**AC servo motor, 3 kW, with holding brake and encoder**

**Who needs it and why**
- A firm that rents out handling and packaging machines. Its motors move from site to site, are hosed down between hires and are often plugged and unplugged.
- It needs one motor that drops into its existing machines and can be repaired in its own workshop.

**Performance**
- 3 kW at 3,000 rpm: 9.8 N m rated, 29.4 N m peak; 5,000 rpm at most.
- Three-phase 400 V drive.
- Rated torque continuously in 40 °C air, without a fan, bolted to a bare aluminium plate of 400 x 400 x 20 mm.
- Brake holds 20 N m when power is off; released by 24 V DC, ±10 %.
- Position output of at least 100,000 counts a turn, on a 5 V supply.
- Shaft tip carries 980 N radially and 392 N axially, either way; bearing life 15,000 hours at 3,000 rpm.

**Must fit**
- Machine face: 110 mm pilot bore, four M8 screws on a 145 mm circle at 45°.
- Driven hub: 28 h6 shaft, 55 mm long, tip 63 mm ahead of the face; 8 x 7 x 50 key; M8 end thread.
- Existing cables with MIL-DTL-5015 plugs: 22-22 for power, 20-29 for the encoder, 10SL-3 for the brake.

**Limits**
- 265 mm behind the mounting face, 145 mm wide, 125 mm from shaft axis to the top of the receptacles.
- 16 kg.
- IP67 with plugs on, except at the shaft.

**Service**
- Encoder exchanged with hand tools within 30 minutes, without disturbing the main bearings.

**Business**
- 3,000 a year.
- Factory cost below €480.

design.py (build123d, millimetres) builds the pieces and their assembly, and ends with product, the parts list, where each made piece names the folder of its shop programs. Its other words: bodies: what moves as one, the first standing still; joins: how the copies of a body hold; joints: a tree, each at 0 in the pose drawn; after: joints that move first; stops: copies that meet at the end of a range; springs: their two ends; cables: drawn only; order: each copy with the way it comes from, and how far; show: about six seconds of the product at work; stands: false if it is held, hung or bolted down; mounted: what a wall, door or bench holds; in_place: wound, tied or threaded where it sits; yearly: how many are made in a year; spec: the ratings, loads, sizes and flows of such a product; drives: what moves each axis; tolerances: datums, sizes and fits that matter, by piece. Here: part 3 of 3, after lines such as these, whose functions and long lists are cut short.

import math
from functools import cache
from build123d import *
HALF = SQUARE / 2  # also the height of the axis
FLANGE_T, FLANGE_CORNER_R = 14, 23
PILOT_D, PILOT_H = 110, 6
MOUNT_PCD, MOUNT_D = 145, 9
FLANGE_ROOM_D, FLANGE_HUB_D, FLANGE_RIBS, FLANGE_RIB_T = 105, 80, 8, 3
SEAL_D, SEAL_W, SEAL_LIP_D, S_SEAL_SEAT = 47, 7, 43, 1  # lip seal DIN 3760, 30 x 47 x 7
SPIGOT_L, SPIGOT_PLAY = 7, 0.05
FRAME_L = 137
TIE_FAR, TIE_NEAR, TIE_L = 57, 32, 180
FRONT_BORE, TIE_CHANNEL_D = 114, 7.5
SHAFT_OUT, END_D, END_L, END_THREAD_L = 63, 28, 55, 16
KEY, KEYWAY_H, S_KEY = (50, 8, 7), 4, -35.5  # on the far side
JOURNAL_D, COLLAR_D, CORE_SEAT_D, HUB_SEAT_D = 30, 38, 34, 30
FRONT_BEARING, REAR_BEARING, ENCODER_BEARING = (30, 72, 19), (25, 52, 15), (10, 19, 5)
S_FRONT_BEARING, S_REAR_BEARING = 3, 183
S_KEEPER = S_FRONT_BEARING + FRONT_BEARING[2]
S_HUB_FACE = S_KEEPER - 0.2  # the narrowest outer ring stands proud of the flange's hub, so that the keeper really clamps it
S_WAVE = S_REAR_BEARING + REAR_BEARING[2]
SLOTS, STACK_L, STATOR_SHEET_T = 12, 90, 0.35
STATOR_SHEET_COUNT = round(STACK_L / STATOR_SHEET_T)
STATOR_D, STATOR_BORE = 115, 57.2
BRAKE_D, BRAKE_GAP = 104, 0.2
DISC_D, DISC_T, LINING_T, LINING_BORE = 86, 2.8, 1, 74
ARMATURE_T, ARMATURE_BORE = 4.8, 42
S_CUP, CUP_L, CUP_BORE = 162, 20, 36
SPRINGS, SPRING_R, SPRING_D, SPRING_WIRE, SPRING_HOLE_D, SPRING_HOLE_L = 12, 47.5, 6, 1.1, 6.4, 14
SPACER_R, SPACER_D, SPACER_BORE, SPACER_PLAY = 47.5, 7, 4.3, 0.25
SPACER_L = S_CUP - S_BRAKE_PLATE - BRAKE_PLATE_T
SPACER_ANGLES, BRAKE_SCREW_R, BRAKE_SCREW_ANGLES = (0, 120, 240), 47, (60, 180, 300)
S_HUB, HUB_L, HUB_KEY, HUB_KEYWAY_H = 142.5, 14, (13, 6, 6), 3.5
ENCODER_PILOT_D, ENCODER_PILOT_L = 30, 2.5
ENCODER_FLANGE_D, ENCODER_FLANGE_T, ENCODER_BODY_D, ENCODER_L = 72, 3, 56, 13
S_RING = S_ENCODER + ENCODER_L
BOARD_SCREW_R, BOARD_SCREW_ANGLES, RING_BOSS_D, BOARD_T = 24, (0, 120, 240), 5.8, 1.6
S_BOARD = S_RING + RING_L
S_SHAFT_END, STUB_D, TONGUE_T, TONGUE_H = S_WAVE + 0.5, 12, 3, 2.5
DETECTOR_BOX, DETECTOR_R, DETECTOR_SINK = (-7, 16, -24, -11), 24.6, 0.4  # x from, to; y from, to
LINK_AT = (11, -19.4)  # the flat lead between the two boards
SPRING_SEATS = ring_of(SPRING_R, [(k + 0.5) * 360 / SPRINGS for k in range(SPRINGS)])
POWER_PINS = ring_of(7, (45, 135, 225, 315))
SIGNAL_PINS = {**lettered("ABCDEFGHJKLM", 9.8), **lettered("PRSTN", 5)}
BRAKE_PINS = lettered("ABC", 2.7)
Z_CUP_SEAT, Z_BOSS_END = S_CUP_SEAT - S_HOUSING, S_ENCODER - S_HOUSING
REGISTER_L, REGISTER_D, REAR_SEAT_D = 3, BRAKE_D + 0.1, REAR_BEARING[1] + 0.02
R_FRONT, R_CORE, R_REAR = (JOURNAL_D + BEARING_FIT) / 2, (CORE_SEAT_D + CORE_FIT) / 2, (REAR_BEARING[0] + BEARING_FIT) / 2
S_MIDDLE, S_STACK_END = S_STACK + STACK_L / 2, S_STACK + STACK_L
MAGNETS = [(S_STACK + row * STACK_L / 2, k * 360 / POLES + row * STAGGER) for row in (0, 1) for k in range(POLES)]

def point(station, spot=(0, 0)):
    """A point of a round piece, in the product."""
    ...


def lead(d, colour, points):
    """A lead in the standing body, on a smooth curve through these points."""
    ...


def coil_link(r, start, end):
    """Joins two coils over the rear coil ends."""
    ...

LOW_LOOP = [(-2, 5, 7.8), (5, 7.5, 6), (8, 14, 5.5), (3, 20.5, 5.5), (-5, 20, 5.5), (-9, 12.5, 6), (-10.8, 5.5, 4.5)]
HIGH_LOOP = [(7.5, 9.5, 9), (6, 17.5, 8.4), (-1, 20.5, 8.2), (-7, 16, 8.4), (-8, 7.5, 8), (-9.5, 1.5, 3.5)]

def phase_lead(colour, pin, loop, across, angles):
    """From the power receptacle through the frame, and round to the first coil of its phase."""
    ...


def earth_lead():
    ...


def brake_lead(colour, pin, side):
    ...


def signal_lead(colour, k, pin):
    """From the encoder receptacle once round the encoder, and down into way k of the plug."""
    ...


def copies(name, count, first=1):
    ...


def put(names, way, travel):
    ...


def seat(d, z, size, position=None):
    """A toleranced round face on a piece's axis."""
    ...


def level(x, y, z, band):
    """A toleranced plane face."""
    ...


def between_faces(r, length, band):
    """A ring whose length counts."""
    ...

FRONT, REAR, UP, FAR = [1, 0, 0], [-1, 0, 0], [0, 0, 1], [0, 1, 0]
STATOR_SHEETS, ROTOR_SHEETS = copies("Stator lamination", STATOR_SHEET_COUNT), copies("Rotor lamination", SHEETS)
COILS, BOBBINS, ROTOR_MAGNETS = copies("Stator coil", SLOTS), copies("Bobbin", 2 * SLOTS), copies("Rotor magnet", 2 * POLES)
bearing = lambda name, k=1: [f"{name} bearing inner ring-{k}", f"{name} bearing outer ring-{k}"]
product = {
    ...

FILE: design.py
    "springs": [{"copy": name, "from": ["armature", point(S_CUP - BRAKE_GAP, spot)], "to": ["housing", point(S_CUP + SPRING_HOLE_L, spot)]} for name, spot in zip(copies("Brake spring", SPRINGS), SPRING_SEATS)],
    "drives": [
        {"joint": "shaft", "by": [STATOR_SHEETS[STATOR_SHEET_COUNT // 2], ROTOR_MAGNETS[0]], "rated": 9.8, "peak": 29.4, "speed": 30000, "brake": True},  # rated torque to 3000 rpm, 5000 rpm at most
    ],
    # Supply, all from the drive in its own cabinet, which also holds the fuses, the overload trip, the stop circuit and the brake's surge suppressor:
    #   400 V three-phase, 8.9 A rated, 28 A peak: power receptacle A, B, C, three 1.5 mm2 leads to the star winding; D, earth lead to the lug on the frame
    #   24 V DC, 0.55 A cold: brake receptacle A, B, two 0.5 mm2 leads to the brake coil; with this rail off the springs hold the shaft
    #   5 V DC, 0.15 A at most: encoder receptacle H, G, with the data pair C, D and frame ground J, five leads to the plug on the main board;
    #     it feeds the emitter, the regulator and, by the flat lead, the detector board
    #   3.3 V, 40 mA, from that regulator: controller and transceiver
    "cables": [
        phase_lead("red", POWER_PINS[2], LOW_LOOP, 3.2, (60, 45, 30)),
        phase_lead("white", POWER_PINS[1], LOW_LOOP, -3.2, (120, 135, 150)),
        phase_lead("blue", POWER_PINS[3], HIGH_LOOP, 0, (115, 135, 150, 165, 180)),
        earth_lead(),
        *[coil_link(r, first + 90 * k, first + 90 * (k + 1)) for r, first in ((39, 30), (41.2, 150), (43.4, 180)) for k in range(3)],
        coil_link(36.8, 300, 420),  # star point
        coil_link(36.8, 60, 90),
        brake_lead("red", BRAKE_PINS["A"], -1),
        brake_lead("black", BRAKE_PINS["B"], 1),
        *[signal_lead(colour, k, SIGNAL_PINS[letter]) for k, (colour, letter) in enumerate(zip(("red", "black", "blue", "white", "green"), "HGCDJ"))],
        lead(1, "grey", [point(S_RING - DETECTOR_SINK + BOARD_T, LINK_AT), point(S_BOARD, LINK_AT)]),  # a flat lead of eight ways, drawn round
    ],
    "order": [
        {"group": "stator", "steps": [
            *[put(sheet, REAR, 5) for sheet in STATOR_SHEETS],
            put(copies("Slot liner", SLOTS), REAR, STACK_L + 5),
            put(BOBBINS[:SLOTS], FRONT, 10),
            put(BOBBINS[SLOTS:], REAR, 10),
            *[{"put": [coil], "in_place": "wound"} for coil in COILS],
            put(copies("Phase barrier", SLOTS), REAR, STACK_L + 20),
        ]},
        {"group": "frame", "steps": [
            put("Frame-1", UP, 10),
            put("@stator", REAR, FRAME_L),  # into the frame at 150 C
            put("Stator pin-1", UP, 15),
            {"put": ["Stator potting-1"], "in_place": "poured"},
        ]},
        {"group": "flange", "steps": [put("Front flange-1", REAR, 10), put("Front O-ring-1", REAR, 12)]},
        # The motor is built on its shaft, which stands in the nest with an end on the anvil, so that no press force passes through a bearing's balls
        put("Shaft-1", UP, 10),
        *[put(piece, REAR, 170) for piece in ["Balance plate-1", *ROTOR_SHEETS, "Balance plate-2"]],  # the sheets are pressed on as one stack
        *[put(name, [0, -math.cos(math.radians(a)), math.sin(math.radians(a))], 10) for name, (_, a) in zip(ROTOR_MAGNETS, MAGNETS)],  # in a jig set by the shaft's tongue, to suit every encoder's stored zero
        {"put": ["Rotor band-1"], "in_place": "wound"},
        put("Hub key-1", FAR, 10),
        put("Brake hub-1", REAR, 62),
        put("Circlip-2", REAR, 48),
        put("Bearing keeper-1", FRONT, 90),
        put(bearing("Front"), FRONT, 86),
        put("Circlip-1", FRONT, 70),
        put("@flange", FRONT, 90),
        put(copies("Keeper screw, thread lock", 4), REAR, 20),
        put("@frame", REAR, 195),  # lowered on guides, so that the magnets cannot strike the bore
        # The linings are ground after bonding, to within 0.015 over both faces, which holds the brake's gap within 0.05
        {"group": "disc", "steps": [put("Brake disc-1", UP, 10), put("Brake lining-1", FRONT, 10), put("Brake lining-2", REAR, 10)]},
        {"group": "brake", "steps": [
            put("Field cup-1", UP, 10),
            put("Brake coil-1", FRONT, 20),
            put("Coil lead sleeve-1", UP, 12),
            {"put": ["Coil potting-1"], "in_place": "poured"},
            put(copies("Brake spring", SPRINGS), FRONT, 20),
            put(copies("Brake spacer", 3), FRONT, 10),
            put("Brake armature-1", FRONT, 15),
            put("@disc", FRONT, 15),
            put("Brake plate-1", FRONT, 10),
            put(copies("Plate screw, thread lock", 3), FRONT, 25),
        ]},
        put("@brake", REAR, 60),
        put(bearing("Rear"), REAR, 20),  # pressed by its inner ring, with the shaft's output end on the anvil
        {"group": "brake housing", "steps": [put("Brake housing-1", UP, 10), put("Rear O-ring-1", FRONT, 12), put("Wave washer-1", FRONT, 60)]},
        put("@brake housing", REAR, 62),
        put(copies("Lock washer", 4), REAR, 25),
        put(copies("Tie screw", 4), REAR, TIE_L + 5),
        put(copies("Cup screw, thread lock", 3), REAR, 20),
        put(["Power grommet-1", "Brake grommet-1"], UP, 15),
        put("Earth lug-1", UP, 10),
        put("Earth washer-1", UP, 10),
        put("Earth screw-1", UP, 12),
        *[put(piece, UP, 20) for piece in ("Pedestal gasket-1", "Power pedestal-1", "Power receptacle gasket-1", "Power receptacle-1")],
        put(copies("Pedestal screw, thread lock", 4), UP, 40),
        *[put(piece, UP, 20) for piece in ("Box gasket-1", "Brake box-1")],
        put(copies("Box screw", 4), UP, 25),
        *[put(piece, UP, 20) for piece in ("Brake receptacle gasket-1", "Brake receptacle-1")],
        put(copies("Receptacle screw, thread lock", 4), UP, 15),
        put("Encoder coupling-1", REAR, 12),  # with PFPE grease in its slots
        {"group": "main board", "steps": [put("Encoder main board-1", UP, 10), put(["Board socket-1", "Board plug-1"], REAR, 10), put("Emitter-1", FRONT, 10)]},
        {"group": "encoder", "steps": [
            put("Encoder housing-1", UP, 10),
            put(bearing("Encoder", 1), REAR, 15),
            put("Encoder shim-1", REAR, 15),
            put(bearing("Encoder", 2), REAR, 15),
            put("Encoder shaft-1", REAR, 20),  # preload: a sleeve bears on the front inner ring with 20 N while the retaining compound cures at 80 C
            *[put(piece, REAR, 15) for piece in ("Detector board-1", "Code disc-1", "Dust ring-1", "@main board")],
            put(copies("Board screw, thread lock", 3), REAR, 20),
        ]},
        put("@encoder", REAR, 15),
        put(copies("Encoder screw, thread lock", 3), REAR, 30),
        {"group": "cover", "steps": [
            *[put(piece, UP, 20) for piece in ("Encoder cover-1", "Encoder receptacle gasket-1", "Encoder receptacle-1")],
            put(copies("Receptacle screw, thread lock", 4, 5), UP, 15),
        ]},
        put("Cover gasket-1", REAR, 45),
        put("@cover", REAR, 45),
        put(copies("Cover screw", 4), REAR, 20),
        put("Shaft seal-1", FRONT, 70),
        put("Output key-1", FAR, 10),
        put(["Nameplate-1", "Hot-surface sign-1"], UP, 10),
    ],
    "show": [
        {"move": {"brake": BRAKE_GAP}, "seconds": 0.4},
        {"move": {"shaft": 180}, "seconds": 1},
        {"move": {"shaft": 1080}, "seconds": 2.2},
        {"move": {"shaft": 0}, "seconds": 2},
        {"move": {"brake": 0}, "seconds": 0.4},
    ],
    "tolerances": {
        "Front flange": {"general": "ISO 2768-mK", "datums": [[HALF - 1.5, 0, 0], [PILOT_D / 2, 0, -PILOT_H / 2]],
                         "features": [seat(PILOT_D, -PILOT_H / 2, "h7"), seat(FRONT_BEARING[1], S_KEEPER - 6, "H7", 0.03), seat(SEAL_D, -2, "H8", 0.05), seat(FRONT_BORE, FLANGE_T + 1, "h7", 0.03),
                                      level(FRONT_BEARING[1] / 2 - 2, 0, S_FRONT_BEARING, 0.03), level(FLANGE_HUB_D / 2 - 2, 0, S_HUB_FACE, 0.03), level(0, HALF - 3, FLANGE_T, 0.05)]},
        "Frame": {"general": "ISO 2768-mK", "datums": [[0, HALF - 3, 0], [STATOR_D / 2, 0, FRAME_L / 2]], "features": [seat(STATOR_D, FRAME_L / 2, "H6"), seat(FRONT_BORE, SPIGOT_L, "H7", 0.05), level(0, HALF - 3, FRAME_L, 0.05)]},
        "Brake housing": {"general": "ISO 2768-mK", "datums": [[0, HALF - 3, 0], [STATOR_D / 2, 0, -1]],
                          "features": [seat(STATOR_D, -1, "h7"), seat(REAR_SEAT_D, Z_CUP_SEAT + 8, "H7", 0.03), seat(ENCODER_PILOT_D, Z_BOSS_END - 1, "H7", 0.03),
                                       level(BRAKE_SCREW_R, 0, Z_CUP_SEAT, 0.05), level(REAR_SEAT_D / 2 - 4, 0, Z_BOSS_END, 0.05)]},
        "Shaft": {"general": "ISO 2768-mK", "datums": [[COLLAR_D / 2 - 2, 0, S_KEEPER], [R_FRONT, 0, S_KEEPER - 8]],
                  "features": [seat(END_D, S_KEY, "h6", 0.02), seat(2 * R_FRONT, S_KEEPER - 8, "js5"), seat(2 * R_CORE, S_MIDDLE, "js6", 0.02), seat(2 * R_REAR, S_WAVE - 6, "js5", 0.015),
                               level(HUB_SEAT_D / 2 + 1, 0, S_HUB, 0.1), level(STUB_D / 2 + 2, 0, S_SHAFT_END, 0.1)]},
        "Brake spacer": between_faces((SPACER_D + SPACER_BORE) / 4, SPACER_L, 0.02),
        "Brake disc": between_faces(LINING_BORE / 2, DISC_T, 0.015),
        "Brake armature": between_faces(LINING_BORE / 2, ARMATURE_T, 0.015),
        "Field cup": between_faces(CUP_BORE / 2 + 5, CUP_L, 0.05),
        "Encoder housing": {"general": "ISO 2768-mK", "datums": [[0, ENCODER_BODY_D / 2, 0], [ENCODER_PILOT_D / 2, 0, -1]],
                            "features": [seat(ENCODER_PILOT_D, -1, "h7"), seat(ENCODER_BEARING[1], ENCODER_L - 4, "H7", 0.02)]},
    },
    "stands": False,
    "mounted": ["Front flange-1"],
    "spec": {
        "size": [300, 130, 178], "grams": 14000, "volts": 400, "watts": 3000, "ip": 67, "rpm": 3000,  # IP67 with the plugs on, and except at the shaft
        "mates": [["Front flange-1", f"PCD {MOUNT_PCD}"], ["Shaft-1", "M8"]],
        "loads": [
            {"on": "Shaft-1", "newtons": 980, "way": [0, 0, -1], "at": point(-SHAFT_OUT, (0, END_D / 2 - 1))},
            {"on": "Shaft-1", "newtons": 392, "way": REAR, "at": point(-SHAFT_OUT)},
            {"joint": "shaft", "newton_metres": 29.4},
        ],
    },
}
